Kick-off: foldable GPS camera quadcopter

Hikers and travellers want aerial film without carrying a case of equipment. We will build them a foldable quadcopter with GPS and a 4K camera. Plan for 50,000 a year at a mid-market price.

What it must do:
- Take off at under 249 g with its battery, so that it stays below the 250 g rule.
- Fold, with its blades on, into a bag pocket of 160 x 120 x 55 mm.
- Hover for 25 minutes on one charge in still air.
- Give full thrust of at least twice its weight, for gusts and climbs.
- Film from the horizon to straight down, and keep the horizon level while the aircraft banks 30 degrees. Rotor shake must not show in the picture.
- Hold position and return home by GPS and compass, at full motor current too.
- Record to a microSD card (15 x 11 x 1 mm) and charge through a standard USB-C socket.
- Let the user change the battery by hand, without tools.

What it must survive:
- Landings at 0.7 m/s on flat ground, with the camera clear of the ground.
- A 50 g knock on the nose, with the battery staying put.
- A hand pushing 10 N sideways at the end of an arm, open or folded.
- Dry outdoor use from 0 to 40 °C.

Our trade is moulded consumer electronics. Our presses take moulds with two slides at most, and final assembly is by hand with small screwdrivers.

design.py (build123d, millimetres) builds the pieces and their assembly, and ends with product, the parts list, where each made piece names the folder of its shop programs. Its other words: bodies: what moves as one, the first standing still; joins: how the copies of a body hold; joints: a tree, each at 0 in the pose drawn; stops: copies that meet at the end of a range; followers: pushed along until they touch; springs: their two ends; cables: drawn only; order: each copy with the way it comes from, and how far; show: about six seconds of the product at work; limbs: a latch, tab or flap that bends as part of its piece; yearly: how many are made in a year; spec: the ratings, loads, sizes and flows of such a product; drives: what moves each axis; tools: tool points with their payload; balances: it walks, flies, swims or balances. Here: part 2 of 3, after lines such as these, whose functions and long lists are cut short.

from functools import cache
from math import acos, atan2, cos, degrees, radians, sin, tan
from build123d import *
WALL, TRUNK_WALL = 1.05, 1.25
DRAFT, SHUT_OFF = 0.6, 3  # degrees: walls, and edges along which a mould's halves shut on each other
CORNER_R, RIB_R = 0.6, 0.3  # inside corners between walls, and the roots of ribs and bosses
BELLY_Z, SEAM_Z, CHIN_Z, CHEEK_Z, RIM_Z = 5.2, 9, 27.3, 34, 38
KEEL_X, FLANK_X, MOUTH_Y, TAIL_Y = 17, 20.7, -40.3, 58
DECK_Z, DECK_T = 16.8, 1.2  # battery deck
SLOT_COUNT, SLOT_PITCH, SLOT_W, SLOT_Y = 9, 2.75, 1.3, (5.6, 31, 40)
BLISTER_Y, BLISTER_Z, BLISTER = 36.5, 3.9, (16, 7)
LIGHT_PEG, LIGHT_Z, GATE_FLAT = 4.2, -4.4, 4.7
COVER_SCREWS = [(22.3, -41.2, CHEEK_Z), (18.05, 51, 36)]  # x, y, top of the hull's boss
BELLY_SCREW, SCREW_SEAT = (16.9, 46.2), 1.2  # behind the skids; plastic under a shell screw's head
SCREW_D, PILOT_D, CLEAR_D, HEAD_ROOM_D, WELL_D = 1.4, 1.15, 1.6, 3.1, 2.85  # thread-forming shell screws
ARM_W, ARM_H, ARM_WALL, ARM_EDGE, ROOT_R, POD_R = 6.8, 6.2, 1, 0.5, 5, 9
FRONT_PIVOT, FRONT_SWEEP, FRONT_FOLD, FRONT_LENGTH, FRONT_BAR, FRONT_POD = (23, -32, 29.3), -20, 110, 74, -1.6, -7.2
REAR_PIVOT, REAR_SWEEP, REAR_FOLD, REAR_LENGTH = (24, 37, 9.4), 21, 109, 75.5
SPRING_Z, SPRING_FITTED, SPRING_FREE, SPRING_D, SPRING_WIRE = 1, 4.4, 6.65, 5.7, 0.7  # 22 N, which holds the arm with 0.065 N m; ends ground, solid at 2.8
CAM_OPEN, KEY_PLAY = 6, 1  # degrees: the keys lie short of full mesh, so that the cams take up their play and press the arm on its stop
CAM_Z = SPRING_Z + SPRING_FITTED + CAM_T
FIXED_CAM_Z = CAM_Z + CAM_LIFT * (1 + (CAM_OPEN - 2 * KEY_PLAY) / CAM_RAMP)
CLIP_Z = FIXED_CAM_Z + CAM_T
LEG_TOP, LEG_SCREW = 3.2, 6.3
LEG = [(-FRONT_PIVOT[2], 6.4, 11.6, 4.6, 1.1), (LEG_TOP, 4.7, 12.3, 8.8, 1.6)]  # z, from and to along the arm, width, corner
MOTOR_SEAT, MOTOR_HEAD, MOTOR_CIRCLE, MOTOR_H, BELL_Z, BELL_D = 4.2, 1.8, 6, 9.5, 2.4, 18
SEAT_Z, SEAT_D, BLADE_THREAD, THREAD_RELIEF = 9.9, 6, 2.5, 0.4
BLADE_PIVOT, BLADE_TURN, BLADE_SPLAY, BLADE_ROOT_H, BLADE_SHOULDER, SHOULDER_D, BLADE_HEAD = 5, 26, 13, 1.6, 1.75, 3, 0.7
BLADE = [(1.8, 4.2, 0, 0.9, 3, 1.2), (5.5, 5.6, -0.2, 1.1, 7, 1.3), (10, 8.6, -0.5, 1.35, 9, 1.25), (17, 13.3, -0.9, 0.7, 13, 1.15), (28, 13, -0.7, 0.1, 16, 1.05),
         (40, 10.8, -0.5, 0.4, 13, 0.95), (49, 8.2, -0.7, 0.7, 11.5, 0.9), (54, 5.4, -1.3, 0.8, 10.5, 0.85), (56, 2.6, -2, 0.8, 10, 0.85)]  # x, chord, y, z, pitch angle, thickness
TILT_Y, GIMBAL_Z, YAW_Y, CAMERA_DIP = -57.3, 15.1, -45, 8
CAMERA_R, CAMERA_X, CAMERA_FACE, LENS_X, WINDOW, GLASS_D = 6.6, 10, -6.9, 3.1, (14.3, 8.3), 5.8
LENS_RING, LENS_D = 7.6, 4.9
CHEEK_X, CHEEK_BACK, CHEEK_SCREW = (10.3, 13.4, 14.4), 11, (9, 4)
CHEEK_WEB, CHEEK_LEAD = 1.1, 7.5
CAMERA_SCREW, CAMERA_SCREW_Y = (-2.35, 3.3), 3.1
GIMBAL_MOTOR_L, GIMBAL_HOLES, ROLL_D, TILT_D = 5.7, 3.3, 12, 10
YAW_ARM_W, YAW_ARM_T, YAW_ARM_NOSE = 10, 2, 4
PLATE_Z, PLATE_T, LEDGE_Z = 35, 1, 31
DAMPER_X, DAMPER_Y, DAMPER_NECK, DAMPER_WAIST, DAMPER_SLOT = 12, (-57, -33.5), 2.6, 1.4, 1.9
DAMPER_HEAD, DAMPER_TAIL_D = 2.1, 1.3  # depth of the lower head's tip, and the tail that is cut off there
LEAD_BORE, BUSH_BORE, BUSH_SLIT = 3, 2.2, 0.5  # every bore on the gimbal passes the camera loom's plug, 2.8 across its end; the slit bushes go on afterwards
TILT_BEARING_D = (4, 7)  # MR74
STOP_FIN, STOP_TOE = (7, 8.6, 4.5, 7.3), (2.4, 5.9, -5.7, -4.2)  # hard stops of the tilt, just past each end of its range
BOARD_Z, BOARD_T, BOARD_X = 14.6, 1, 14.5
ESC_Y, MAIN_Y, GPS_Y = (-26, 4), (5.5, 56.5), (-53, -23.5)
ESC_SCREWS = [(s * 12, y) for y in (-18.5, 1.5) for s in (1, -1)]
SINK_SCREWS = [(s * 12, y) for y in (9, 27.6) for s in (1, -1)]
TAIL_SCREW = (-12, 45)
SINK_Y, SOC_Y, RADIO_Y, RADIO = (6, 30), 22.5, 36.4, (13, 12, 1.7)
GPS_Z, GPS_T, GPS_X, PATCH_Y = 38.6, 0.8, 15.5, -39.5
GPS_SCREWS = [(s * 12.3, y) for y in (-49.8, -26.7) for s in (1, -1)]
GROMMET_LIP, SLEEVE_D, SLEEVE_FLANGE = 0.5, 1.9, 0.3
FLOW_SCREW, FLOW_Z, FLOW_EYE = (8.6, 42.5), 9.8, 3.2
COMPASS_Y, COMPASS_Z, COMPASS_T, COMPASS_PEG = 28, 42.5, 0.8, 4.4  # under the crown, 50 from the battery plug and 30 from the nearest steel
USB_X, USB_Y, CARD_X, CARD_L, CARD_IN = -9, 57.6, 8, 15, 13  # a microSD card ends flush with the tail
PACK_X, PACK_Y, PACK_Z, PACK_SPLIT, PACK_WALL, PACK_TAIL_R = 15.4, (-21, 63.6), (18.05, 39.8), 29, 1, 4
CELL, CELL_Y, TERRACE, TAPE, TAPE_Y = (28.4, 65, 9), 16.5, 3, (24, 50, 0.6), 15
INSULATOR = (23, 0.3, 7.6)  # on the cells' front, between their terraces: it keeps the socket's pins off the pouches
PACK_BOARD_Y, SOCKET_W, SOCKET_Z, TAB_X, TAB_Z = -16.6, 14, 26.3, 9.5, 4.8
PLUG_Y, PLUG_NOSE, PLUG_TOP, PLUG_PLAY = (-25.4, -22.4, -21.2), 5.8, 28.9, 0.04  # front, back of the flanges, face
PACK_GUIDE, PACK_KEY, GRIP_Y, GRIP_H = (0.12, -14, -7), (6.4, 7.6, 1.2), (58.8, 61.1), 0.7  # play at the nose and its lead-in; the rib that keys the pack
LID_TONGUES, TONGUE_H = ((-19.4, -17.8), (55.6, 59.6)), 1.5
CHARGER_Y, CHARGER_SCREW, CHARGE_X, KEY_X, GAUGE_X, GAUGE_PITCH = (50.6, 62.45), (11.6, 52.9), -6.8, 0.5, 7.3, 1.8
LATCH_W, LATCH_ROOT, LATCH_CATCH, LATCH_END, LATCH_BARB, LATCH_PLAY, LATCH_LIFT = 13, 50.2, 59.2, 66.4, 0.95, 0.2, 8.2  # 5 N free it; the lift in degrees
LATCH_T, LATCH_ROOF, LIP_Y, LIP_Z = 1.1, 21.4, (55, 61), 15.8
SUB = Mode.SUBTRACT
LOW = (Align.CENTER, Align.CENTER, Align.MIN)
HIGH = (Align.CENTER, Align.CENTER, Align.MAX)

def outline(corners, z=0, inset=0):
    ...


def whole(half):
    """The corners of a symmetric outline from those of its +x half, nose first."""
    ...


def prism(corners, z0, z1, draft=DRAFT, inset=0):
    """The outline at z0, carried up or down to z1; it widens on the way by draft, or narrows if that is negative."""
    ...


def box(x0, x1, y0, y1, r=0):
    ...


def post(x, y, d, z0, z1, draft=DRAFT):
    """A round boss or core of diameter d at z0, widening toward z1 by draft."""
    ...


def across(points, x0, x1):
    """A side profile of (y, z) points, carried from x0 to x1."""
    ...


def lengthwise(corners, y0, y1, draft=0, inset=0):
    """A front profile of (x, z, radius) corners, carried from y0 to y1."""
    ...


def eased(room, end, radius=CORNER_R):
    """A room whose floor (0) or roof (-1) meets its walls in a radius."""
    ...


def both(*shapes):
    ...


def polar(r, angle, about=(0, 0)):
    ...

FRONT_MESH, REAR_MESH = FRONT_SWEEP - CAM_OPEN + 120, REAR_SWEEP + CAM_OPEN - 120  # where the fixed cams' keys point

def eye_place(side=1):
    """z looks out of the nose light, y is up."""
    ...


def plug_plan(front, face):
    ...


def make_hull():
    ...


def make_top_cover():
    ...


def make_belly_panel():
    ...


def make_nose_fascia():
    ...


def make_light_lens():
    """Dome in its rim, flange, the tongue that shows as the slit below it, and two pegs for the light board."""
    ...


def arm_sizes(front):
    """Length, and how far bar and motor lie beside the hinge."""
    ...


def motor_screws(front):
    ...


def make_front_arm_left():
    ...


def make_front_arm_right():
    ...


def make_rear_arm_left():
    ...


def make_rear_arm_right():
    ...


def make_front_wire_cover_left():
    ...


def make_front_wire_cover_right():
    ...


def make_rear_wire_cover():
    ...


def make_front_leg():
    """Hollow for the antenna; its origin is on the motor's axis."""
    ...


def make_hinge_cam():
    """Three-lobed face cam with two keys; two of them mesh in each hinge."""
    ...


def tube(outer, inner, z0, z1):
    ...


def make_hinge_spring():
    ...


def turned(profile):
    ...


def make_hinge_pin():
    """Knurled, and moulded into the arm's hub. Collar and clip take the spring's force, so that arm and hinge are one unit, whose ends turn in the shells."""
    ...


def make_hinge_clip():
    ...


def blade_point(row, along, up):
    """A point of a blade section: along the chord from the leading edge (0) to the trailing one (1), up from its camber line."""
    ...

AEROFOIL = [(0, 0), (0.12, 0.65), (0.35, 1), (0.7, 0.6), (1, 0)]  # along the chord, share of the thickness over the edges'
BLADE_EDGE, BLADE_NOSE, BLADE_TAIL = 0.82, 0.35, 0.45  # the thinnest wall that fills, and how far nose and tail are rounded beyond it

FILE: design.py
@cache
def make_blade_ccw():
    def section(row):
        nose, tail = BLADE_NOSE / row[1], BLADE_TAIL / row[1]
        upper, lower = ([blade_point(row, nose + along * (1 - nose - tail), side * (BLADE_EDGE + share * (row[5] - BLADE_EDGE)) / 2) for along, share in AEROFOIL] for side in (1, -1))
        ends = [Edge.make_spline([upper[-1], blade_point(row, 1, 0), lower[-1]]), Edge.make_spline([lower[0], blade_point(row, 0, 0), upper[0]])]
        return Wire([Edge.make_spline(upper), ends[0], Edge.make_spline(lower[::-1]), ends[1]])

    with BuildPart() as blade:
        add(Solid.make_loft([section(row) for row in BLADE]))
        with Locations((0, 0, 0.05)):
            Cylinder(3.1, BLADE_ROOT_H, align=LOW)
        Cylinder(SHOULDER_D / 2 + 0.075, 10, mode=SUB)
    return blade.part


def make_blade_cw():
    return mirror(make_blade_ccw(), Plane.XZ)


BLADE_SCREW = [(0, -BLADE_THREAD), (0.85, -BLADE_THREAD), (1, 0.15 - BLADE_THREAD), (1, 0), (SHOULDER_D / 2, 0), (SHOULDER_D / 2, BLADE_SHOULDER),
               (2.7, BLADE_SHOULDER), (2.7, BLADE_SHOULDER + BLADE_HEAD - 0.25), (2.2, BLADE_SHOULDER + BLADE_HEAD), (0, BLADE_SHOULDER + BLADE_HEAD)]


def make_blade_screw():
    """M2 shoulder screw with a 1.5 hexagon socket; its shoulder bears on the bell's seat and leaves the blade free."""
    with BuildPart() as screw:
        add(turned(BLADE_SCREW))
        with BuildSketch(Plane.XY.offset(BLADE_SCREW[-1][1])):
            RegularPolygon(0.75, 6, major_radius=False)
        extrude(amount=-1, mode=SUB)
    return screw.part


def make_motor_base():
    """Three-spoked foot with the bearing tube."""
    with BuildPart() as base:
        with BuildSketch():
            Circle(7.8)
            with PolarLocations(6.6, 3, 60):
                Circle(3.2, mode=SUB)
            with PolarLocations(MOTOR_CIRCLE, 3):
                Circle(0.8, mode=SUB)
        extrude(amount=1.8)
        Cylinder(2.6, 6.6, align=LOW)
        Cylinder(1.6, 20, mode=SUB)
        with Locations((0, 0, 0), (0, 0, 4.6)):
            Cylinder(2, 2, align=LOW, mode=SUB)
    return base.part


def make_motor_stator():
    """Nine wound teeth on a stack of 3."""
    with BuildPart() as stator:
        with BuildSketch(Plane.XY.offset(3.3)):
            Circle(7.4)
            Circle(6.8, mode=SUB)
            with PolarLocations(7, 9, 20):
                Rectangle(2, 1, mode=SUB)
            Circle(3.4)
            with PolarLocations(5, 9):
                Rectangle(3.8, 1.1)
            Circle(2.6, mode=SUB)
        extrude(amount=3)
        with PolarLocations(5.15, 9), Locations((0, 0, 4.8)):
            Box(2.7, 2.5, 4.6)
    return stator.part


def make_motor_bearing():
    return tube(4, 1.5, 0, 2)


def make_motor_bell():
    """Can with twelve magnets, vented cap with two blade seats, shaft and clip."""
    with BuildPart() as bell:
        add(turned([(0, -0.9), (0.75, -0.9), (0.75, -0.5), (1.4, -0.5), (1.4, -0.1), (0.75, -0.1), (0.75, 6.7), (1.4, 6.7), (1.4, 7.5), (8.4, 7.5), (8.4, BELL_Z),
                    (BELL_D / 2, BELL_Z), (BELL_D / 2, MOTOR_H - 0.4), (BELL_D / 2 - 0.4, MOTOR_H), (0, MOTOR_H)]))
        with PolarLocations(8.05, 12), Locations((0, 0, 4.8)):
            Box(0.9, 3, 3.6)
        add([post(s * BLADE_PIVOT, 0, SEAT_D, MOTOR_H, SEAT_Z, 0) for s in (1, -1)])
        with BuildSketch(Plane.XY.offset(7.4)):
            with Locations((BLADE_PIVOT, 0), (-BLADE_PIVOT, 0)):
                Circle(1)
            with Locations(*(polar(5.6, a) for a in (62, 118, 242, 298))):
                Circle(1.7)
        extrude(amount=3, mode=SUB)
        with Locations((BLADE_PIVOT, 0, SEAT_Z), (-BLADE_PIVOT, 0, SEAT_Z)):
            Cylinder(1.05, THREAD_RELIEF, align=HIGH, mode=SUB)
    return bell.part


# ---- Gimbal: camera and yoke have their origin where the tilt and roll axes cross
def barrel(wall=0):
    """The camera's outside, with the bezel round its window."""
    w, h = WINDOW
    with BuildPart() as part:
        Cylinder(CAMERA_R - wall, 2 * CAMERA_X + 2, rotation=(0, 90, 0))
        add(Solid.make_loft([outline(box(-w / 2 - grow, w / 2 + grow, -h / 2 - grow, h / 2 + grow, h / 2 + grow - 0.4), -y, wall) for y, grow in ((-2.2, 1.9), (CAMERA_FACE + 1.3 * wall, 0.75))], ruled=True).rotate(Axis.X, 90))
        ends = CAMERA_X - wall
        add(prism([(-ends, 0, 0), (-ends + 0.1, -9, 0), (ends - 0.1, -9, 0), (ends, 0, 0), (ends - 0.1, 9, 0), (-ends + 0.1, 9, 0)], -9, 9, 0), mode=Mode.INTERSECT)
    return part.part


def along_x(d, x0, x1):
    return Solid.make_cylinder(d / 2, x1 - x0, Plane((x0, 0, 0), z_dir=(1, 0, 0)))


def along_y(x, z, d, y0, y1, draft=0):
    return post(x, z, d, -y0, -y1, draft).rotate(Axis.X, 90)


def camera_seats():
    """Room round the tilt motor's foot, the seat with a flat for its bell, and the bearing's seat."""
    bell = along_x(TILT_D + 0.12, -8.4, -4.54).intersect(prism(box(-20, 20, 0.24 - TILT_D / 2, 20), -9, 9, 0))[0]
    return [along_x(TILT_D + 0.5, -11, -8.5), bell, along_x(TILT_BEARING_D[1] + 0.12, 7.7, 11)]


def camera_half(side):
    """Front (-1) or back (1): the tilt motor's bell and the bearing are bonded between them."""
    sx, sz = CAMERA_SCREW
    with BuildPart() as half:
        add(barrel())
        add(barrel(WALL), mode=SUB)
        inner = [lengthwise(box(x0, x1, -8, 8), 0, side * 8, 0.5) for x0, x1 in ((-7.6, -6.2), (8, 9.4))]
        inner += [along_y(sx, s * sz, d, y, side * 8, 0.5) for s in (1, -1) for d, y in ([(3.1, 0)] if side < 0 else [(3.4, 0), (4.3, 2.35)])]
        inner += [lengthwise(box(LENS_X - 0.5, LENS_X + 0.5, -8, 8), 2.3, 8, 0.5)] if side > 0 else []
        add([s for piece in inner for s in piece.intersect(barrel(0.5)).solids()])
        split(bisect_by=Plane.XZ, keep=Keep.TOP if side < 0 else Keep.BOTTOM)
        add(camera_seats(), mode=SUB)
        if side < 0:
            with BuildSketch(Plane.XZ.offset(-CAMERA_FACE)):
                SlotOverall(*WINDOW)
            extrude(amount=-0.3, mode=SUB)
            add(along_y(LENS_X, 0, LENS_RING, CAMERA_FACE + 0.4, CAMERA_FACE - 0.05, -20))  # ring round the glass
            add([along_y(LENS_X, 0, GLASS_D + 0.2, -8, CAMERA_FACE + 0.7), along_y(LENS_X, 0, LENS_D + 0.1, -8, -4), *(along_y(sx, s * sz, PILOT_D, 1, -4.2) for s in (1, -1))], mode=SUB)
        else:
            x0, x1, reach, top = STOP_FIN  # the fins come down on the yoke's lugs when the camera looks up
            fin = lengthwise(box(x0, x1, 4, top + 0.05, 0.3), 0, reach, -0.6).cut(barrel(0.5))
            add(both(max(fin.solids(), key=lambda s: s.volume)))
            add([cut for s in (1, -1) for cut in (along_y(sx, s * sz, CLEAR_D, -1, 4), along_y(sx, s * sz, 2.35, CAMERA_SCREW_Y, 8, 0.5))], mode=SUB)
    return half.part


def make_camera_front():
    return camera_half(-1)


def make_camera_back():
    return camera_half(1)


def make_camera_window():
    return along_y(LENS_X, 0, GLASS_D, CAMERA_FACE + 0.7, CAMERA_FACE + 0.35)


def make_camera_module():
    with BuildPart() as module:
        add([lengthwise(box(LENS_X - 3.7, LENS_X + 3.7, -3.7, 3.7, 0.6), -1.5, 2.3), along_y(LENS_X, 0, LENS_D, -1.5, -6.1)])
        add(along_y(LENS_X, 0, 3, -5.5, -6.2, 50), mode=SUB)
    return module.part


def cheek_plan():
    r = CAMERA_R - 0.1
    return [(-r, -r, r - 0.4), (CHEEK_BACK, -r + 0.2, 1.3), (CHEEK_BACK, r - 0.2, 1.3), (-r, r, r - 0.4)]


def cheek_holes():
    """Place and diameter of the drilled holes: pivot or leads, motor screws, yoke screws, lead to the yoke."""
    sy, sz = CHEEK_SCREW
    return [(0, 0, TILT_BEARING_D[0]), (0, GIMBAL_HOLES, 1.5), (0, -GIMBAL_HOLES, 1.5), (sy, sz, 1.5), (sy, -sz, 1.5), (CHEEK_LEAD, 0, LEAD_BORE)]


def cheek_casting():
    """x points to the tail, z outward from the camera."""
    high, (sy, sz) = CHEEK_X[1] - CHEEK_X[0], CHEEK_SCREW
    with BuildPart() as cheek:
        add(prism(cheek_plan(), high, 0, -1.5))
        add(prism([(-5.3, -5.3, 4.9), (sy - 2, -5.2, 1), (sy - 2, -2.1, 1), (CHEEK_BACK - 1.3, -2.1, 0.9), (CHEEK_BACK - 1.3, 2.1, 0.9), (sy - 2, 2.1, 1), (sy - 2, 5.2, 1), (-5.3, 5.3, 4.9)], high + 0.1, CHEEK_WEB, -6), mode=SUB)
    return cheek.part


def make_yoke_cheek():
    with BuildPart() as cheek:
        add(cheek_casting())
        add([post(x, y, d, -1, 5, 0) for x, y, d in cheek_holes()], mode=SUB)
    return cheek.part


def make_yoke_cover():
    (sy, sz), thick = CHEEK_SCREW, CHEEK_X[2] - CHEEK_X[1]
    with BuildPart() as cover:
        add(prism(cheek_plan(), 0, thick, -2))
        chamfer(cover.edges().group_by(Axis.Z)[-1], 0.3)
        add(prism([(-5.1, -5.1, 4.7), (sy - 2.3, -5, 0.8), (sy - 2.3, 5, 0.8), (-5.1, 5.1, 4.7)], 0, -0.3, -6))  # spigot
        add([cut for s in (1, -1) for cut in (post(sy, s * sz, 1.5, -1, 2, 0), post(sy, s * sz, 2.4, thick - 0.45, 2, 0))], mode=SUB)
    return cover.part


YOKE_WEB, YOKE_FRONT, YOKE_PILOT = 1.1, 7.1, 1.25
MOTOR_FACE = [(0, LEAD_BORE), (GIMBAL_HOLES, 1.5), (-GIMBAL_HOLES, 1.5)]  # place and diameter of the holes for a gimbal motor's lead and screws


def yoke_casting():
    """The bar behind the camera: a web for the roll motor, at each end two lugs for the cheek, and a toe that the camera's bezel meets when it looks down."""
    x, z = CHEEK_X[0], CAMERA_R - 0.4
    with BuildPart() as yoke:
        add(lengthwise(box(-x, x, -z, z, 0.3), CHEEK_BACK, YOKE_FRONT, 0))
        plan = whole([(x - 4, -z - 1, 0), (x - 4, -2.1, 0.9), (x + 1, -2.1, 0), (x + 1, 2.1, 0), (x - 4, 2.1, 0.9), (x - 4, z + 1, 0)])
        add(lengthwise(plan, CHEEK_BACK - YOKE_WEB, YOKE_FRONT - 0.5, 6), mode=SUB)
        half, tip, low, high = STOP_TOE
        add(lengthwise(box(-half, half, low, high, 0.4), tip, CHEEK_BACK - 0.5, 3))
    return yoke.part


def make_yoke():
    sy, sz = CHEEK_SCREW
    with BuildPart() as yoke:
        add(yoke_casting())
        add([along_y(x, 0, d, 8, 12) for x, d in MOTOR_FACE], mode=SUB)
        add(both(*(Pos(0, sy, s * sz) * along_x(YOKE_PILOT, 5, 11) for s in (1, -1))), mode=SUB)
    return yoke.part


ARM_DROP = PLATE_Z - GIMBAL_MOTOR_L - GIMBAL_Z
ARM_REACH = TILT_Y + CHEEK_BACK + GIMBAL_MOTOR_L - YAW_Y


def yaw_arm_casting():
    """An angle from under the yaw motor down to the back of the roll motor; its origin is on the yaw motor's face."""
    t, half, y = YAW_ARM_T, YAW_ARM_W / 2, ARM_REACH
    with BuildPart() as part:
        with BuildSketch(Plane.YZ) as side:
            Polygon((-YAW_ARM_NOSE, 0), (-YAW_ARM_NOSE, -t), (y, -t), (y, -ARM_DROP - half - 0.4), (y + t, -ARM_DROP - half - 0.4), (y + t, 0), align=None)
            fillet(side.vertices().filter_by(lambda v: abs(v.X - y) + abs(v.Y + t) < 0.01), 1)
            fillet(side.vertices().filter_by(lambda v: abs(v.X - y - t) + abs(v.Y) < 0.01), 2.5)
        extrude(amount=half, both=True)
        add(lengthwise([(-half, -ARM_DROP - half - 0.2, half - 0.4), (half, -ARM_DROP - half - 0.2, half - 0.4), (half, 1, 0), (-half, 1, 0)], -10, 10), mode=Mode.INTERSECT)
    return part.part


def make_yaw_arm():
    with BuildPart() as part:
        add(yaw_arm_casting())
        for offset, d in MOTOR_FACE:
            add([post(offset, 0, d, 1, -YAW_ARM_T - 0.5, 0), along_y(0, offset - ARM_DROP, d, ARM_REACH - 0.5, 10)], mode=SUB)
    return part.part


def plate_outline():
    x, (y0, y1) = DAMPER_X + 3, (y - YAW_Y for y in DAMPER_Y)
    front, rear = ([(x, y - DAMPER_SLOT / 2, 0.6), (DAMPER_X, y - DAMPER_SLOT / 2, 0.4), (DAMPER_X, y + DAMPER_SLOT / 2, 0.4), (x, y + DAMPER_SLOT / 2, 0.6)] for y in (y0, y1))  # a damper's neck slips in from the side
    return whole([(0, y0 + 3, 4), (x - 6, y0 - 3, 2), (x, y0 - 3, 0.9), *front, (x, y0 + 3, 0.9), (x - 6, (y0 + y1) / 2, 5), (x, y1 - 3, 0.9), *rear, (x, y1 + 3, 0.9), (x - 6, y1 + 3, 2), (0, y1 - 3, 4)])


def plate_holes():
    return [(0, 0, LEAD_BORE), (GIMBAL_HOLES, 0, 1.5), (-GIMBAL_HOLES, 0, 1.5), *((s * DAMPER_X, y - YAW_Y, DAMPER_NECK) for s in (1, -1) for y in DAMPER_Y)]


def make_damper_plate():
    with BuildPart() as plate:
        add(prism(plate_outline(), 0, PLATE_T, 0))
        add([post(x, y, d, -1, 2, 0) for x, y, d in plate_holes()], mode=SUB)
    return plate.part


def slit(ring):
    return ring.cut(prism(box(0, 5, -BUSH_SLIT / 2, BUSH_SLIT / 2), -9, 9, 0))


def lead_bush(length):
    bore, seat = BUSH_BORE / 2, LEAD_BORE / 2 - 0.03
    return slit(turned([(bore, -length), (seat, -length), (seat, 0), (1.9, 0), (1.9, 0.4), (bore + 0.3, 0.4), (bore, 0.1)]))


def make_damper():
    """Silicone of 30 Shore A, as fitted: its tail draws the lower head through the hull's ledge, and is then cut off, out of the gimbal's way.
    Its waist tunes the gimbal to 65 Hz, well under the rotors' 155."""
    gap, neck = PLATE_Z - LEDGE_Z - 1, DAMPER_NECK / 2
    half = [(1.9, -1.3), (1.9, -1), (neck, -1), (neck, 0), (1.9, 0), (1.9, 0.5), (1, 0.55), (DAMPER_WAIST / 2, 0.85)]
    return turned([(0, -DAMPER_HEAD), (DAMPER_TAIL_D / 2, -DAMPER_HEAD), *half, *((r, gap - z) for r, z in reversed(half)), (1.4, gap + 1.9), (0, gap + 1.9)])


def gimbal_stator(d):
    """Foot with Hall sensors, two tapped holes and nine wound teeth; its bearings stay undrawn."""
    with BuildPart() as stator:
        Cylinder(d / 2, 1.9, align=LOW)
        with BuildSketch(Plane.XY.offset(1.9)):
            Circle(LEAD_BORE / 2 + 0.8)
            with PolarLocations(d / 4, 9):
                Rectangle(d / 2 - 2.6, 1)
        extrude(amount=1.8)
        Cylinder(LEAD_BORE / 2, 20, mode=SUB)
        with Locations((GIMBAL_HOLES, 0), (-GIMBAL_HOLES, 0)):
            Cylinder(0.7, 1.8, align=LOW, mode=SUB)
    return stator.part


def gimbal_bell(d, flat=False):
    with BuildPart() as bell:
        add(turned([(LEAD_BORE / 2, 3.8), (d / 2 - 1.1, 3.8), (d / 2 - 1.1, 2.1), (d / 2, 2.1), (d / 2, GIMBAL_MOTOR_L), (LEAD_BORE / 2, GIMBAL_MOTOR_L)]))
        if flat:  # keys the tilt motor to the camera
            add(prism(box(-9, 9, -9, 0.3 - d / 2), 0, 9, 0), mode=SUB)
        else:
            with Locations((GIMBAL_HOLES, 0, GIMBAL_MOTOR_L), (-GIMBAL_HOLES, 0, GIMBAL_MOTOR_L)):
                Cylinder(0.7, 1.8, align=HIGH, mode=SUB)
    return bell.part


PIVOT_D, PIVOT_LENGTH = TILT_BEARING_D[0] - 0.02, 3.4  # bonded in the cheek; the bearing floats on it, as the tilt motor locates the camera
PIVOT = [(LEAD_BORE / 2, 0), (PIVOT_D / 2 - 0.2, 0), (PIVOT_D / 2, 0.2), (PIVOT_D / 2, PIVOT_LENGTH), (2.6, PIVOT_LENGTH), (2.6, PIVOT_LENGTH + 0.6), (LEAD_BORE / 2, PIVOT_LENGTH + 0.6)]


def make_tilt_pivot():
    """Hollow stub for the 4 x 7 x 2 bearing; the camera loom runs through its liner."""
    return turned(PIVOT)


# ---- Boards, cooling and battery. The two boards under the deck hang with their parts downward.
def board(corners, thickness, holes=()):
    with BuildPart() as part:
        add(prism(corners, 0, thickness, 0))
        if holes:
            add([post(x, y, d, -1, thickness + 1, 0) for x, y, d in holes], mode=SUB)
    return part.part


ESC_OUTLINE = whole([(8.2, ESC_Y[0], 1), (8.2, -21.4, 1), (BOARD_X, -21.4, 1), (BOARD_X, ESC_Y[1], 1)])
ESC_HOLES = [(x, y, CLEAR_D) for x, y in ESC_SCREWS]
MAIN_OUTLINE = box(-BOARD_X, BOARD_X, *MAIN_Y, 1.5)
MAIN_HOLES = [(-x, y, CLEAR_D) for x, y in (*SINK_SCREWS, TAIL_SCREW)]
GPS_OUTLINE = box(-GPS_X, GPS_X, *GPS_Y, 3)
GPS_HOLES = [(x, y, 2.6) for x, y in GPS_SCREWS]
LIGHT_OUTLINE, LIGHT_T = box(-5.8, 5.8, -3.2, 3.2, 1), 0.8
LIGHT_HOLES = [(s * LIGHT_PEG, 0, 1.35) for s in (1, -1)]
PACK_OUTLINE = box(-14.1, 14.1, -9.8, 9.8, 2)

CHARGER_OUTLINE = whole([(14, CHARGER_Y[0], 1), (14, 54.6, 0.6), (13.1, 55.5, 0.6), (13.1, CHARGER_Y[1], 1.6)])
CHARGER_HOLES = [(s * CHARGER_SCREW[0], CHARGER_SCREW[1], CLEAR_D) for s in (1, -1)]
COMPASS_OUTLINE = box(-6, 6, -4, 4, 1)
COMPASS_HOLES = [(s * COMPASS_PEG, 0, 1.35) for s in (1, -1)]


def make_speed_controller_board():
    return board(ESC_OUTLINE, BOARD_T, ESC_HOLES)


def make_main_board():
    return board(MAIN_OUTLINE, BOARD_T, MAIN_HOLES)


def make_satellite_board():
    return board(GPS_OUTLINE, GPS_T, GPS_HOLES)


def make_light_board():
    return board(LIGHT_OUTLINE, LIGHT_T, LIGHT_HOLES)


def make_battery_board():
    return board(PACK_OUTLINE, BOARD_T)


def make_charger_board():
    return board(CHARGER_OUTLINE, BOARD_T, CHARGER_HOLES)


def make_compass_board():
    return board(COMPASS_OUTLINE, COMPASS_T, COMPASS_HOLES)


SOC_H, PAD_T, PAD_SQUEEZE, SINK_T, SINK_LEG, FIN_T, FIN_END = 1.2, 1, 0.25, 1, 10.1, 1, 6.4


def sink_profile():
    """Extruded section, y measured away from the board: two feet, a bridge that presses the pad on the video processor and keeps the plugs ahead of it seated, and eight fins between the belly's slots."""
    base = SOC_H + PAD_T - PAD_SQUEEZE
    half = [(SINK_LEG - SINK_T, base), (SINK_LEG - SINK_T, 0), (BOARD_X - 0.2, 0), (BOARD_X - 0.2, SINK_T), (SINK_LEG, SINK_T), (SINK_LEG, FIN_END), (SINK_LEG - FIN_T, FIN_END), (SINK_LEG - FIN_T, base + SINK_T)]
    for k in (2.5, 1.5, 0.5):
        x = k * SLOT_PITCH
        half += [(x + FIN_T / 2, base + SINK_T), (x + FIN_T / 2, FIN_END), (x - FIN_T / 2, FIN_END), (x - FIN_T / 2, base + SINK_T)]
    return half + [(-x, y) for x, y in reversed(half)]


def make_heat_sink():
    with BuildPart() as sink:
        with BuildSketch(Plane.XZ.offset(-SINK_Y[0])):
            Polygon(*sink_profile(), align=None)
        extrude(amount=SINK_Y[0] - SINK_Y[1])
        add([post(x, y, CLEAR_D, -1, 2, 0) for x, y in SINK_SCREWS], mode=SUB)
    return sink.part


def block(w, d, h, r=0):
    return board(box(-w / 2, w / 2, -d / 2, d / 2, r), h)


def make_usb_socket():
    """USB Type-C receptacle, 8.94 x 3.26; its mouth is at y = 0."""
    with BuildPart() as socket:
        add(lengthwise(box(-4.47, 4.47, 0, 3.26, 1.3), -7.3, 0))
        add(lengthwise(box(-4.17, 4.17, 0.35, 2.91, 1.1), -6.2, 1), mode=SUB)
        add(lengthwise(box(-3.35, 3.35, 1.28, 1.98), -6.5, -1.5))
    return socket.part


def make_card_holder():
    """Push-push, for a microSD card, 15 x 11 x 1; its mouth is at y = 0."""
    with BuildPart() as holder:
        add(lengthwise(box(-5.8, 5.8, 0, 1.5), -CARD_IN - 0.4, 0))
        add(lengthwise(box(-5.55, 5.55, 0.25, 1.3), -CARD_IN, 1), mode=SUB)
    return holder.part


def make_power_key():
    with BuildPart() as key:
        add([lengthwise(box(-2.3, 2.3, 0, 3.2), -6.6, -3.2), along_y(0, 1.7, 2.2, -3.2, 0.6)])
    return key.part


def make_light_pipe():
    """Four bars that turn the gauge's lights to the tail; its face is at y = 0."""
    side = [(0, 0), (0, 2.4), (-1.9, 2.4), (-3.5, 0.9), (-1.5, 0.9), (-1.5, 0)]
    with BuildPart() as pipe:
        add(across(side, -2 * GAUGE_PITCH, 2 * GAUGE_PITCH))
        add([prism(box(k * GAUGE_PITCH - 0.2, k * GAUGE_PITCH + 0.2, -4, -0.5), -1, 3, 0) for k in (-1, 0, 1)], mode=SUB)
    return pipe.part


BLADES_X, BLADE_TIP = (-5, -2.5, 0, 2.5, 5), PACK_Y[0] + 2.6


def make_battery_plug():
    """Five pointed blades, two for each pole and a spare; it stands on the speed controller board, and its flanges lie in the hull's channels."""
    with BuildPart() as plug:
        add(prism(plug_plan(0, PLUG_Y[2])[1:-1], BOARD_Z, PLUG_TOP, 0))
        blade = whole([(0.25, PLUG_Y[1], 0), (0.25, BLADE_TIP - 0.5, 0), (0.08, BLADE_TIP, 0)])
        add([Pos(x, 0) * prism(blade, SOCKET_Z - 1.6, SOCKET_Z + 1.6, 0) for x in BLADES_X])
    return plug.part


def make_battery_socket():
    with BuildPart() as socket:
        add(prism(box(-SOCKET_W / 2, SOCKET_W / 2, 0, PACK_BOARD_Y - BOARD_T - PACK_Y[0]), -2.5, 2.5, 0))
        add([prism(box(x - 0.26, x + 0.26, -1, 2.8), -1.8, 1.8, 0) for x in BLADES_X], mode=SUB)
        add([lengthwise(box(x - 0.26, x + 0.26, -1.8, 1.8), 0.6, -0.1, 35) for x in BLADES_X], mode=SUB)  # lead-ins
    return socket.part


def pack_plan(inset=0):
    return whole([(PACK_X - inset, PACK_Y[0] + inset, 2), (PACK_X - inset, PACK_Y[1] - inset, PACK_TAIL_R)])


def pack_half(end):
    """A tub from the weld seam down or up to end."""
    way, (front, back) = 1 if end > PACK_SPLIT else -1, (CELL_Y - CELL[1] / 2 + TERRACE, CELL_Y + CELL[1] / 2)
    with BuildPart() as room:
        add(prism(pack_plan(), PACK_SPLIT - way * 0.5, end - way * PACK_WALL, -0.5, PACK_WALL))
        fillet(room.edges().group_by(Axis.Z)[-1 if way > 0 else 0], 0.75)
    with BuildPart() as half:
        add(prism(pack_plan(), PACK_SPLIT, end, -0.5))
        fillet(half.edges().group_by(Axis.Z)[-1 if way > 0 else 0], 1.7)
        add(room.part, mode=SUB)
        slot = (PACK_BOARD_Y - BOARD_T - 0.1, PACK_BOARD_Y + 0.1)  # for the battery board
        ribs = [(PACK_Y[0] + 0.7, slot[0]), (slot[1], slot[1] + 1.1), (front - 1.3, front - 0.2), (back + 0.2, back + 1.3)]  # and before and behind the cells
        add(both(*(prism(box(12.6, PACK_X - 0.6, *rib), end - way * 0.7, end - way * 5, -0.5) for rib in ribs)))
    return half.part


def socket_notch():
    return prism(box(-SOCKET_W / 2 - 0.1, SOCKET_W / 2 + 0.1, PACK_Y[0] - 1, PACK_Y[0] + 1.5), SOCKET_Z - 2.6, PACK_SPLIT + 1, SHUT_OFF)


def latch_slits():
    return both(prism(box(LATCH_W / 2, LATCH_W / 2 + 1, LATCH_ROOT, LATCH_END + 1), PACK_Z[0] + LATCH_T + 0.05, DECK_Z - 2, 0.5))


def latch_room():
    """The blind tunnel over the tongue, open only to the tail."""
    x, floor = LATCH_W / 2 + 1, PACK_Z[0] + LATCH_T
    return lengthwise(whole([(x, floor, 0), (x, LATCH_ROOF, PACK_WALL / 2)]), LATCH_ROOT, LATCH_END + 1, 0.5)


@cache
def make_battery_case():
    """Closed all round the cells. Behind them its floor carries the latch: a tongue with a barb, lifted and pulled by the hook at its end."""
    z, w, top = PACK_Z[0], LATCH_W / 2, PACK_Z[0] + LATCH_T
    stop = top - 0.08 + (LATCH_CATCH - LATCH_ROOT) * tan(radians(LATCH_LIFT))
    with BuildPart() as case:
        add(pack_half(z))
        hump = eased(prism(box(-w - 2.2, w + 2.2, LATCH_ROOT - 1.05, LATCH_END, 0.9), top - 0.3, LATCH_ROOF + 1.15, -0.5), -1)
        add(hump.split(Plane.XZ.offset(0.6 - PACK_Y[1])))
        fillet(case.edges(Select.NEW), PACK_WALL / 2)
        add(across([(LATCH_CATCH - 2.8, z + 0.02), (LATCH_CATCH - 0.5, z - LATCH_BARB), (LATCH_CATCH, z - LATCH_BARB), (LATCH_CATCH, z), (LATCH_END - 1.4, z), (LATCH_END - 1.3, z - 1.4),
                    (LATCH_END - 0.4, z - 1.4), (LATCH_END, z - 0.9), (LATCH_END, top), (LATCH_CATCH - 2.8, top)], -w - 0.5, w + 0.5))
        add([socket_notch(), *latch_slits(), latch_room()], mode=SUB)
        rib = across([(LATCH_ROOT - 0.5, stop - 0.2), (LATCH_CATCH, stop), (PACK_Y[1] - 0.2, LATCH_ROOF - 0.1), (PACK_Y[1] - 0.2, LATCH_ROOF + 0.5), (LATCH_ROOT - 0.5, LATCH_ROOF + 0.5)], 0, w)
        add(both(*rib.intersect(lengthwise(box(2.8, 4.2, z, PACK_SPLIT), LATCH_ROOT - 1, LATCH_END, -0.5)).solids()))  # these stop the tongue just past its release
        add(both(post(*CHARGER_SCREW, 3.2, PACK_SPLIT - BOARD_T, top - 0.3)))
        fillet(case.edges(Select.NEW), RIB_R)
        add(both(post(*CHARGER_SCREW, PILOT_D, PACK_SPLIT - 5, PACK_SPLIT, 0)), mode=SUB)
    return case.part


def pack_ports():
    """Charging socket, power key and gauge, in the lid's rim."""
    sizes = ((CHARGE_X, 9.2, 3.4), (KEY_X, 2.6, 3), (GAUGE_X, 4 * GAUGE_PITCH + 0.1, 2.45))
    return [prism(box(x - w / 2, x + w / 2, PACK_Y[1] - 1.8, PACK_Y[1] + 1), PACK_SPLIT + h, PACK_SPLIT - 1, SHUT_OFF) for x, w, h in sizes]


@cache
def make_battery_lid():
    """Its key rib lets the pack in one way up only. A finger on its two ridges and the thumb under the latch pinch the pack and draw it out."""
    top, (key0, key1, key_h) = PACK_Z[1], PACK_KEY
    with BuildPart() as lid:
        add(pack_half(top))
        inner = PACK_X - PACK_WALL
        add(both(*(tongue for ends in LID_TONGUES for tongue in (prism(box(inner - 1.15, inner - 0.05, *ends), PACK_SPLIT - TONGUE_H, PACK_SPLIT, 0.5, 0.02), prism(box(inner - 1.15, PACK_X - 0.6, *ends), PACK_SPLIT, top - 0.8, 0.5)))))  # they locate the weld seam
        add(prism(box(key0, key1, PACK_Y[0] + 1.9, TAIL_Y - 3, 0.5), top - 0.3, top + key_h, -1))
        add([prism(box(-8, 8, y - 0.55, y + 0.55, 0.5), top - 0.3, top + GRIP_H, -3) for y in GRIP_Y])
        add(pack_ports(), mode=SUB)
    return lid.part


def make_cell():
    """Pouch, the sealed terrace at its front, and its two tabs, folded against the battery board."""
    w, length, t = CELL
    front, land = -length / 2, PACK_BOARD_Y - CELL_Y
    with BuildPart() as cell:
        with Locations((0, TERRACE / 2)):
            Box(w, length - TERRACE, t)
        fillet(cell.edges().filter_by(Axis.Y), 2.5)
        add(prism(box(-12.4, 12.4, front, front + TERRACE + 1), -0.4, 0.4, 0))
        add(both(across([(front + 0.5, 0.1), (land, 0.1), (land, -1.7), (land + 0.2, -1.7), (land + 0.2, -0.1), (front + 0.5, -0.1)], TAB_X - 2, TAB_X + 2)))
    return cell.part


def make_flow_module():
    x, y = FLOW_SCREW[0], FLOW_SCREW[1] - BLISTER_Y
    with BuildPart() as module:
        add(board(box(-x - 1.8, x + 1.8, -4, y + 1.8, 1), 0.8, [(s * x, y, CLEAR_D) for s in (1, -1)]))
        add(both(post(FLOW_EYE, 0, 4.2, 0, BLISTER_Z + WALL + 0.1 - FLOW_Z, 0)))
    return module.part


def make_grommet():
    bore = SLEEVE_D / 2
    return turned([(bore, -GROMMET_LIP), (1.9, -GROMMET_LIP), (1.9, 0), (1.3, 0), (1.3, GPS_T), (1.9, GPS_T), (1.9, GPS_T + GROMMET_LIP), (bore, GPS_T + GROMMET_LIP)])


def make_grommet_sleeve():
    """The screw clamps this, and the grommet stays soft."""
    return turned([(0.75, -SLEEVE_FLANGE), (1.8, -SLEEVE_FLANGE), (1.8, 0), (SLEEVE_D / 2, 0), (SLEEVE_D / 2, GPS_T + 2 * GROMMET_LIP), (0.75, GPS_T + 2 * GROMMET_LIP)])


def screw(d, length, head_d, head_h, tip=0.2):
    """Bears on z = 0, shank toward -z, with a cross recess."""
    with BuildPart() as part:
        add(turned([(0, -length), (max(d / 2 - tip, 0.15), -length), (d / 2, tip - length), (d / 2, 0), (head_d / 2, 0), (head_d / 2, 0.55 * head_h), (0.35 * head_d, head_h), (0, head_h)]))
        with BuildSketch(Plane.XY.offset(head_h)):
            Rectangle(0.5 * head_d, 0.3)
            Rectangle(0.3, 0.5 * head_d)
        extrude(amount=-0.55 * head_h, mode=SUB)
    return part.part


# ---- Places
FLIP = Rot(0, 180, 0)
ARMS = ["left front", "right front", "left rear", "right rear"]
HINGES = [(FRONT_PIVOT, FRONT_SWEEP, FRONT_MESH, True), (REAR_PIVOT, REAR_SWEEP, REAR_MESH, False)]
roots, hands, moving_cams, fixed_cams, pods, motors, bells, motor_screw_places, blade_places = [], [], [], [], [], [], [], [], []
for (x, y, z), sweep, mesh, front in HINGES:
    length, _, beside = arm_sizes(front)
    for side in (1, -1):
        roots.append(Pos(side * x, y, z) * Rot(0, 0, 90 - side * (90 - sweep)))
        hands.append(side if front else -side)  # the way that the arm folds
        moving_cams.append(roots[-1] * Pos(0, 0, CAM_Z) * Rot(0, 0, -hands[-1] * KEY_PLAY))
        fixed_cams.append(Pos(side * x, y, z + FIXED_CAM_Z) * Rot(0, 0, 90 - side * (90 - mesh) + hands[-1] * KEY_PLAY) * Rot(180, 0, 0))
        pods.append(roots[-1] * Pos(length, side * beside))
        motors.append(pods[-1] * Pos(0, 0, MOTOR_SEAT) * Rot(0, 0, 180 if front else 0))
        bells.append(Pos(motors[-1].position) * Rot(0, 0, BLADE_TURN))
        motor_screw_places += [pods[-1] * Pos(u, v, MOTOR_HEAD) * FLIP for u, v in motor_screws(front)]
        blade_places += [bells[-1] * Rot(0, 0, a) * Pos(BLADE_PIVOT, 0, SEAT_Z) for a in (0, 180)]
CLOCKWISE, COUNTER = (0, 1, 6, 7), (2, 3, 4, 5)  # blades of the two diagonals

GIMBAL = Pos(0, TILT_Y, GIMBAL_Z)
CAMERA = GIMBAL * Rot(CAMERA_DIP, 0, 0)
YAW_MOTOR = Pos(0, YAW_Y, PLATE_Z) * Rot(180, 0, 0)
YAW_ARM = Pos(0, YAW_Y, PLATE_Z - GIMBAL_MOTOR_L)
ROLL_MOTOR = GIMBAL * Pos(0, CHEEK_BACK + GIMBAL_MOTOR_L) * Rot(90, 0, 0)
TILT_MOTOR = GIMBAL * Pos(-CHEEK_X[0], 0) * Rot(0, 90, 0)
CHEEKS = [GIMBAL * Location(Plane((side * CHEEK_X[0], 0, 0), x_dir=(0, 1, 0), z_dir=(side, 0, 0))) for side in (1, -1)]
CHEEK_H = CHEEK_X[1] - CHEEK_X[0]
BUSHES = [Pos(0, YAW_Y, PLATE_Z + PLATE_T), ROLL_MOTOR * Pos(0, 0, GIMBAL_MOTOR_L + YOKE_WEB), *(cheek * Pos(CHEEK_LEAD, 0, CHEEK_WEB) for cheek in CHEEKS)]
ARM_BUSHES = [YAW_MOTOR * Pos(0, 0, GIMBAL_MOTOR_L + YAW_ARM_T), ROLL_MOTOR * Pos(0, 0, -YAW_ARM_T) * FLIP]
UNDER_DECK = Pos(0, 0, BOARD_Z) * FLIP
BOARD_FACE = BOARD_Z - BOARD_T
PACK_BOARD = Pos(0, PACK_BOARD_Y, (PACK_Z[0] + PACK_Z[1]) / 2) * Rot(90, 0, 0)
LEG_LEAN = degrees(atan2(LEG[1][2] - LEG[0][2], LEG[1][0] - LEG[0][0]))
ANTENNA = Pos(LEG[0][2] - WALL - 0.01, 0, LEG[0][0]) * Rot(0, LEG_LEAN, 0) * Pos(-0.15, 0, 7)


def pair(place, z, turn=0):
    """The two screws of a gimbal motor's face."""
    return [place * Rot(0, 0, turn) * Pos(s * GIMBAL_HOLES, 0, z) * (FLIP if z < 0 else Location()) for s in (1, -1)]


if __name__ == "__main__":
    shell_screw, board_screw = screw(SCREW_D, 5, 2.7, 1.15, 0.55), screw(SCREW_D, 4, 2.7, 1.15, 0.55)
    motor_screw, gimbal_screw, short_screw, cheek_screw = screw(1.6, 4, 3.2, 1.3), screw(1.4, 3.5, 2.2, 0.45), screw(1.4, 2.5, 2.2, 0.45), screw(1.4, 6, 2.2, 0.45)
    cam, spring, pin, leg, lens, light_board = make_hinge_cam(), make_hinge_spring(), make_hinge_pin(), make_front_leg(), make_light_lens(), make_light_board()
    base, stator, bearing, bell, blade_screw = make_motor_base(), make_motor_stator(), make_motor_bearing(), make_motor_bell(), make_blade_screw()
    blade_cw, blade_ccw, rear_cover, antenna = make_blade_cw(), make_blade_ccw(), make_rear_wire_cover(), block(0.3, 2.2, 21)
    clip, sleeve, bush, long_bush = make_hinge_clip(), make_grommet_sleeve(), lead_bush(PLATE_T), lead_bush(YAW_ARM_T)
    cheek, yoke_cover, damper, grommet, cell = make_yoke_cheek(), make_yoke_cover(), make_damper(), make_grommet(), make_cell()
    usb_socket = make_usb_socket()
    assembly = Compound(children=[
        Location() * make_hull(),  # Hull-1
        Location() * make_top_cover(),  # Top cover-1
        Location() * make_belly_panel(),  # Belly panel-1
        Location() * make_nose_fascia(),  # Nose fascia-1
        *[eye_place(side) * lens for side in (1, -1)],  # Light lens
        *[eye_place(side) * Pos(0, 0, LIGHT_Z - LIGHT_T) * light_board for side in (1, -1)],  # Light board
        *[Pos(side * x, y, z - SCREW_SEAT) * FLIP * shell_screw for x, y, z in COVER_SCREWS for side in (1, -1)],  # Cover screw
        *[Pos(side * BELLY_SCREW[0], BELLY_SCREW[1], SEAM_Z - SCREW_SEAT) * FLIP * shell_screw for side in (1, -1)],  # Belly screw
        roots[0] * make_front_arm_left(),  # Front arm left-1
        roots[1] * make_front_arm_right(),  # Front arm right-1
        roots[2] * make_rear_arm_left(),  # Rear arm left-1
        roots[3] * make_rear_arm_right(),  # Rear arm right-1
        roots[0] * make_front_wire_cover_left(),  # Front wire cover left-1
        roots[1] * make_front_wire_cover_right(),  # Front wire cover right-1
        *[root * rear_cover for root in roots[2:]],  # Rear wire cover
        *[pod * leg for pod in pods[:2]],  # Front leg
        *[pod * Pos(LEG_SCREW, 0, ARM_WALL) * board_screw for pod in pods[:2]],  # Leg screw
        *[pod * ANTENNA * antenna for pod in pods[:2]],  # Antenna
        *[root * pin for root in roots],  # Hinge pin
        *[root * Pos(0, 0, CLIP_Z) * clip for root in roots],  # Hinge clip
        *[root * Pos(0, 0, SPRING_Z) * spring for root in roots],  # Hinge spring
        *[place * cam for place in moving_cams + fixed_cams],  # Hinge cam
        *[motor * base for motor in motors],  # Motor base
        *[motor * stator for motor in motors],  # Motor stator
        *[motor * Pos(0, 0, z) * bearing for motor in motors for z in (0, 4.6)],  # Motor bearing
        *[place * bell for place in bells],  # Motor bell
        *[place * motor_screw for place in motor_screw_places],  # Motor screw
        *[blade_places[k] * blade_cw for k in CLOCKWISE],  # Blade CW
        *[blade_places[k] * blade_ccw for k in COUNTER],  # Blade CCW
        *[place * blade_screw for place in blade_places],  # Blade screw
        Pos(0, YAW_Y, PLATE_Z) * make_damper_plate(),  # Damper plate-1
        *[place * bush for place in BUSHES],  # Lead bush
        *[place * long_bush for place in ARM_BUSHES],  # Yaw arm bush
        *[Pos(side * DAMPER_X, y, LEDGE_Z + 1) * damper for y in DAMPER_Y for side in (1, -1)],  # Damper
        YAW_MOTOR * gimbal_stator(ROLL_D),  # Yaw stator-1
        YAW_MOTOR * gimbal_bell(ROLL_D),  # Yaw rotor-1
        YAW_ARM * make_yaw_arm(),  # Yaw arm-1
        ROLL_MOTOR * Rot(0, 0, 90) * gimbal_stator(ROLL_D),  # Roll stator-1
        ROLL_MOTOR * gimbal_bell(ROLL_D),  # Roll rotor-1
        GIMBAL * make_yoke(),  # Yoke-1
        *[place * cheek for place in CHEEKS],  # Yoke cheek
        *[place * Pos(0, 0, CHEEK_H) * yoke_cover for place in CHEEKS],  # Yoke cover
        TILT_MOTOR * gimbal_stator(TILT_D),  # Tilt stator-1
        TILT_MOTOR * Rot(0, 0, CAMERA_DIP) * gimbal_bell(TILT_D, True),  # Tilt rotor-1
        CHEEKS[0] * Pos(0, 0, CHEEK_WEB - PIVOT_LENGTH) * make_tilt_pivot(),  # Tilt pivot-1
        CHEEKS[0] * Pos(0, 0, CHEEK_WEB - PIVOT_LENGTH) * slit(tube(LEAD_BORE - 0.05, BUSH_BORE, -0.1, PIVOT[-1][1] + 0.1)),  # Pivot liner-1
        CHEEKS[0] * tube(5, TILT_BEARING_D[0], -2.3, -0.3),  # Tilt bearing inner-1
        CHEEKS[0] * tube(TILT_BEARING_D[1], 5.1, -2.3, -0.3),  # Tilt bearing outer-1
        CAMERA * make_camera_front(),  # Camera front-1
        CAMERA * make_camera_back(),  # Camera back-1
        CAMERA * make_camera_module(),  # Camera module-1
        CAMERA * make_camera_window(),  # Camera window-1
        *[CAMERA * Pos(CAMERA_SCREW[0], CAMERA_SCREW_Y, s * CAMERA_SCREW[1]) * Rot(-90, 0, 0) * cheek_screw for s in (1, -1)],  # Camera screw
        *[place * Pos(CHEEK_SCREW[0], s * CHEEK_SCREW[1], CHEEK_X[2] - CHEEK_X[0] - 0.45) * cheek_screw for place in CHEEKS for s in (1, -1)],  # Cheek screw
        *[place * gimbal_screw for place in pair(YAW_MOTOR, GIMBAL_MOTOR_L + YAW_ARM_T) + pair(ROLL_MOTOR, -YAW_ARM_T, 90)],  # Yaw arm screw
        *[place * short_screw for place in pair(YAW_MOTOR, -PLATE_T) + pair(ROLL_MOTOR, GIMBAL_MOTOR_L + YOKE_WEB) + pair(TILT_MOTOR, -CHEEK_WEB)],  # Gimbal screw
        UNDER_DECK * make_speed_controller_board(),  # Speed controller board-1
        Location() * make_battery_plug(),  # Battery plug-1
        UNDER_DECK * make_main_board(),  # Main board-1
        Pos(0, SOC_Y, BOARD_FACE) * FLIP * block(13, 13, SOC_H),  # Video processor-1
        Pos(0, RADIO_Y, BOARD_FACE) * FLIP * block(*RADIO),  # Radio module-1
        Pos(0, SOC_Y, BOARD_FACE - SOC_H) * FLIP * block(12, 12, PAD_T),  # Thermal pad-1
        Pos(0, 0, BOARD_FACE) * FLIP * make_heat_sink(),  # Heat sink-1
        *[place * usb_socket for place in (Pos(USB_X, USB_Y, BOARD_FACE) * FLIP, Pos(CHARGE_X, PACK_Y[1], PACK_SPLIT))],  # USB socket
        Pos(CARD_X, TAIL_Y - CARD_L + CARD_IN, BOARD_FACE) * FLIP * make_card_holder(),  # Card holder-1
        *[Pos(x, y, BOARD_FACE) * FLIP * board_screw for x, y in (*ESC_SCREWS, TAIL_SCREW)],  # Board screw
        *[Pos(x, y, BOARD_FACE - SINK_T) * FLIP * shell_screw for x, y in SINK_SCREWS],  # Sink screw
        Pos(0, BLISTER_Y, FLOW_Z) * make_flow_module(),  # Flow module-1
        *[Pos(side * FLOW_SCREW[0], FLOW_SCREW[1], FLOW_Z + 0.8) * board_screw for side in (1, -1)],  # Flow screw
        Pos(0, 0, GPS_Z) * make_satellite_board(),  # Satellite board-1
        Pos(0, PATCH_Y, GPS_Z + GPS_T) * block(18, 18, 4, 2),  # Patch antenna-1
        *[Pos(x, y, GPS_Z) * grommet for x, y in GPS_SCREWS],  # Grommet
        *[Pos(x, y, GPS_Z - GROMMET_LIP) * sleeve for x, y in GPS_SCREWS],  # Grommet sleeve
        *[Pos(x, y, GPS_Z - GROMMET_LIP - SLEEVE_FLANGE) * FLIP * shell_screw for x, y in GPS_SCREWS],  # Satellite screw
        Pos(0, COMPASS_Y, COMPASS_Z) * make_compass_board(),  # Compass board-1
        Location() * make_battery_case(),  # Battery case-1
        Location() * make_battery_lid(),  # Battery lid-1
        Pos(0, TAPE_Y, PACK_Z[0] + PACK_WALL) * block(*TAPE),  # Cell tape-1
        Pos(0, CELL_Y - CELL[1] / 2 + TERRACE - INSULATOR[1] / 2, PACK_Z[0] + PACK_WALL + TAPE[2] + CELL[2] - INSULATOR[2] / 2) * block(*INSULATOR),  # Cell insulator-1
        *[Pos(0, CELL_Y, PACK_Z[0] + PACK_WALL + TAPE[2] + (k + 0.5) * CELL[2]) * Rot(0, 180 * k, 0) * cell for k in (0, 1)],  # Cell
        PACK_BOARD * make_battery_board(),  # Battery board-1
        Pos(0, PACK_Y[0], SOCKET_Z) * make_battery_socket(),  # Battery socket-1
        Pos(0, 0, PACK_SPLIT - BOARD_T) * make_charger_board(),  # Charger board-1
        Pos(KEY_X, PACK_Y[1], PACK_SPLIT) * make_power_key(),  # Power key-1
        Pos(GAUGE_X, PACK_Y[1], PACK_SPLIT) * make_light_pipe(),  # Light pipe-1
        *[Pos(x, y, PACK_SPLIT) * board_screw for x, y, _ in CHARGER_HOLES],  # Charger screw
    ])


# ---- The product
def copies(name, *numbers):
    return [f"{name}-{n}" for n in numbers]


def made(name, material, finish):
    return {name: {"folder": name.lower().replace(" ", "_"), "material": material, "finish": finish}}


def bought(name, sold_as, finish, material, grams, **more):
    return {name: {"bought": sold_as, "finish": finish, "material": material, "grams": grams, **more}}


def thread(male, d, pitch, start, end):
    return {"male": male, "d": d, "pitch": pitch, "from": list(start), "to": list(end)}


def micro_screw(name, length, forms=False):
    return bought(name, f"wafer head {'thread-forming ' if forms else ''}screw M1.4x{length}, cross recess", "blackened steel", "steel", 0.02 + 0.01 * length,
                  threads=[thread(True, 1.4, -0.3 if forms else 0.3, (0, 0, 0), (0, 0, -length))])


def gimbal_threads(start, end):
    return [thread(False, 1.4, 0.3, (s * GIMBAL_HOLES, 0, start), (s * GIMBAL_HOLES, 0, end)) for s in (1, -1)]


SHELL, ARM, BLACK = "#4a4b50 paint", "#55555f plastic", "#18181a plastic"
ROTOR_MOTOR = "brushless outrunner motor 1503, 2750 rpm/V, 7.6 V 35 W"
YAW_UNIT, ROLL_UNIT = (f"brushless gimbal motor 1205 with 3 mm hollow shaft and Hall sensors, 7.6 V 0.8 W, {axis}" for axis in ("yaw", "roll"))
TILT_UNIT, TILT_BEARING = "brushless gimbal motor 1005 with Hall sensors, 7.6 V 0.6 W", "ball bearing MR74 4x7x2"
ARM_PIECES = ["Front arm left", "Front arm right", "Rear arm left", "Rear arm right"]
WIRE_COVERS = ["Front wire cover left-1", "Front wire cover right-1", "Rear wire cover-1", "Rear wire cover-2"]
BLADES = dict(zip(CLOCKWISE + COUNTER, copies("Blade CW", 1, 2, 3, 4) + copies("Blade CCW", 1, 2, 3, 4)))
pieces = {}
for name in ("Hull", "Top cover", "Belly panel", "Battery case", "Battery lid"):
    pieces |= made(name, "PC-ABS", SHELL)
for name in ("Camera front", "Camera back", "Yoke cover"):
    pieces |= made(name, "PC-ABS", "#3a3a3e plastic")
for name in (*ARM_PIECES, "Front wire cover left", "Front wire cover right", "Rear wire cover"):
    pieces |= made(name, "PA6-GF30", ARM)
for name in ("Yaw arm", "Yoke", "Yoke cheek"):
    pieces |= made(name, "aluminium A380", "#3a3a3e paint")
for name in ("Speed controller board", "Main board", "Satellite board", "Compass board", "Light board", "Battery board", "Charger board"):
    pieces |= made(name, "FR4", "black plastic")
for name, length in (("Cover screw", 5), ("Belly screw", 5), ("Sink screw", 5), ("Satellite screw", 5), ("Board screw", 4), ("Flow screw", 4), ("Charger screw", 4), ("Leg screw", 4)):
    pieces[name] = {"bought": f"TAPPING {SCREW_D}x{length}", "finish": "blackened steel"}

for entry in (
    made("Front leg", "PC-ABS", "#55555f paint"), made("Nose fascia", "PC", "#30343a plastic"), made("Light lens", "PC", "#3f9bff plastic"), made("Blade CW", "PA6-GF30", BLACK), made("Blade CCW", "PA6-GF30", BLACK),
    made("Hinge cam", "sintered steel", "steel"), made("Hinge spring", "spring steel", "steel"), made("Damper", "silicone", "black rubber"),
    made("Damper plate", "aluminium 5052-H32", "black anodised aluminium"), made("Tilt pivot", "brass C360", "brass"), made("Heat sink", "aluminium 6063-T6", "aluminium"),
    {"Blade screw": made("Blade screw", "cold-heading steel C10C", "blackened steel")["Blade screw"] | {"threads": [thread(True, 2, 0.4, (0, 0, -THREAD_RELIEF), (0, 0, -BLADE_THREAD))]}},
    bought("Hinge clip", "E-clip JIS B 2805 E-2", "blackened steel", "spring steel", 0.04, flexible=True), {"Motor screw": {"bought": "ISO7045 M1.6x4", "finish": "blackened steel"}},
    made("Hinge pin", "cold-heading steel C10C", "zinc steel"),
    bought("Motor base", ROTOR_MOTOR, "black anodised aluminium", "aluminium", 0.7, threads=[thread(False, 1.6, 0.35, (*polar(MOTOR_CIRCLE, a), 0), (*polar(MOTOR_CIRCLE, a), 1.8)) for a in (0, 120, 240)]),
    bought("Motor stator", ROTOR_MOTOR, "copper", "copper", 3.6), bought("Motor bearing", ROTOR_MOTOR, "steel", "steel", 0.15),
    bought("Motor bell", ROTOR_MOTOR, "aluminium", "steel", 4.2, threads=[thread(False, 2, 0.4, (s * BLADE_PIVOT, 0, SEAT_Z - THREAD_RELIEF), (s * BLADE_PIVOT, 0, SEAT_Z - BLADE_THREAD)) for s in (1, -1)]),
    *(bought(f"{axis} stator", unit, "black anodised aluminium", "aluminium", 1.7, threads=gimbal_threads(0, 1.8)) for axis, unit in (("Yaw", YAW_UNIT), ("Roll", ROLL_UNIT), ("Tilt", TILT_UNIT))),
    *(bought(f"{axis} rotor", unit, "blackened steel", "steel", 1.7, threads=gimbal_threads(GIMBAL_MOTOR_L, GIMBAL_MOTOR_L - 1.8)) for axis, unit in (("Yaw", YAW_UNIT), ("Roll", ROLL_UNIT))),
    bought("Tilt rotor", TILT_UNIT, "blackened steel", "steel", 1.2), bought("Tilt bearing inner", TILT_BEARING, "steel", "steel", 0.08), bought("Tilt bearing outer", TILT_BEARING, "steel", "steel", 0.12),
    micro_screw("Camera screw", 6, True), micro_screw("Cheek screw", 6, True), micro_screw("Yaw arm screw", 3.5), micro_screw("Gimbal screw", 2.5),
    bought("Camera module", "4K camera module 1/3.2 inch with lens, inertial sensor and regulators, 3.3 V 0.4 W", BLACK, "plastic", 1.2), bought("Camera window", "coated cover glass 5.8 x 0.35", "#3c5a8c plastic", "glass", 0.1),
    bought("Antenna", "adhesive strip antenna 5.8 GHz with coaxial lead", BLACK, "polyimide", 0.03), bought("Patch antenna", "ceramic GNSS patch antenna 18 x 18 x 4", "#d8c8b0 paint", "ceramic", 6),
    bought("Video processor", "4K video processor with 2 Gbit of DDR3 in its package, BGA 13 x 13, 1.5 W", BLACK, "plastic", 0.6), bought("Thermal pad", "thermal pad 12 x 12 x 1", "#8fa5c8 rubber", "silicone", 0.4),
    bought("Radio module", "shielded 5.8 GHz 2T2R SDIO radio module with crystal, amplifiers and filters, 13 x 12, 3.3 V 0.8 W", "steel", "FR4", 0.6),
    bought("Light pipe", "four-way right-angle light pipe", "clear", "PC", 0.05),
    bought("USB socket", "USB Type-C receptacle, 16 contacts", "steel", "steel", 0.7), bought("Power key", "side-push tactile switch 12 V 50 mA", BLACK, "plastic", 0.2), bought("Card holder", "push-push microSD card holder", "steel", "steel", 0.4),
    bought("Flow module", "optical flow and range sensor module, 3.3 V 0.1 W", BLACK, "FR4", 1.2), bought("Grommet", "silicone grommet 1.9 x 2.6 x 0.8", "black rubber", "silicone", 0.02),
    bought("Grommet sleeve", "flanged brass spacer 1.5 x 1.9 x 1.8", "brass", "brass", 0.04), bought("Pivot liner", "slit nylon sleeve 2.2 x 2.95 x 4.2", BLACK, "PA6", 0.01),
    *(bought(name, f"slit nylon shoulder bush {BUSH_BORE} x {LEAD_BORE} x {length}", BLACK, "PA6", 0.01) for name, length in (("Lead bush", PLATE_T), ("Yaw arm bush", YAW_ARM_T))),
    bought("Battery plug", "five-blade battery plug, 20 A", BLACK, "plastic", 1.6), bought("Battery socket", "five-way battery socket, 20 A", BLACK, "plastic", 0.8),
    bought("Cell", "lithium polymer pouch cell 902865, 3.8 V 2200 mAh, 10 C", "aluminium", "lithium polymer", 38), bought("Cell tape", "double-sided foam tape 24 x 50 x 0.6", "grey rubber", "foam", 0.4),
    bought("Cell insulator", "self-adhesive fishpaper 23 x 7.6 x 0.3", "#3c6b4f plastic", "paper", 0.06),
):
    pieces |= entry

Z, DOWN, AFT, AHEAD = [0, 0, 1], [0, 0, -1], [0, 1, 0], [0, -1, 0]


def at(place, x=0, y=0, z=0):
    return [round(v, 3) for v in (place * Pos(x, y, z)).position]


def toward(place, x=0, y=0, z=0):
    return [round(b - a, 3) for a, b in zip(at(place), at(place, x, y, z))]


def put(names, way=None, travel=20):
    return {"put": names if isinstance(names, list) else [names], **({"from": way, "travel": travel} if way else {})}


def lead(d, finish, *runs):
    """A cable through runs of points, each run (body, points) on one body; a point may have its direction after it."""
    stations = [(body, Vector(*p[:3]), Vector(*p[3:]) if p[3:] else None) for body, points in runs for p in points]
    steps = [Vector(), *((b[1] - a[1]).normalized() for a, b in zip(stations, stations[1:])), Vector()]
    ways = [steps[k] + steps[k + 1] if way is None else way for k, (_, _, way) in enumerate(stations)]
    return {"d": d, "finish": finish, "through": [[body, [round(v, 2) for v in p], [round(v, 3) for v in way.normalized()]] for (body, p, _), way in zip(stations, ways)]}


def sided(side, points):
    return [[v * side if k % 3 == 0 else v for k, v in enumerate(p)] for p in points]


def on_arm(root, hand, points):
    return [at(root, u, hand * v, z) + (toward(root, way[0], hand * way[1], way[2]) if way else []) for u, v, z, *way in points]


bodies, stowed = {"frame": ["Hull-1"]}, {}
joins, joints, stops, followers, springs, drives, arm_steps, arm_cables = [], [], [], [], [], [], [], []
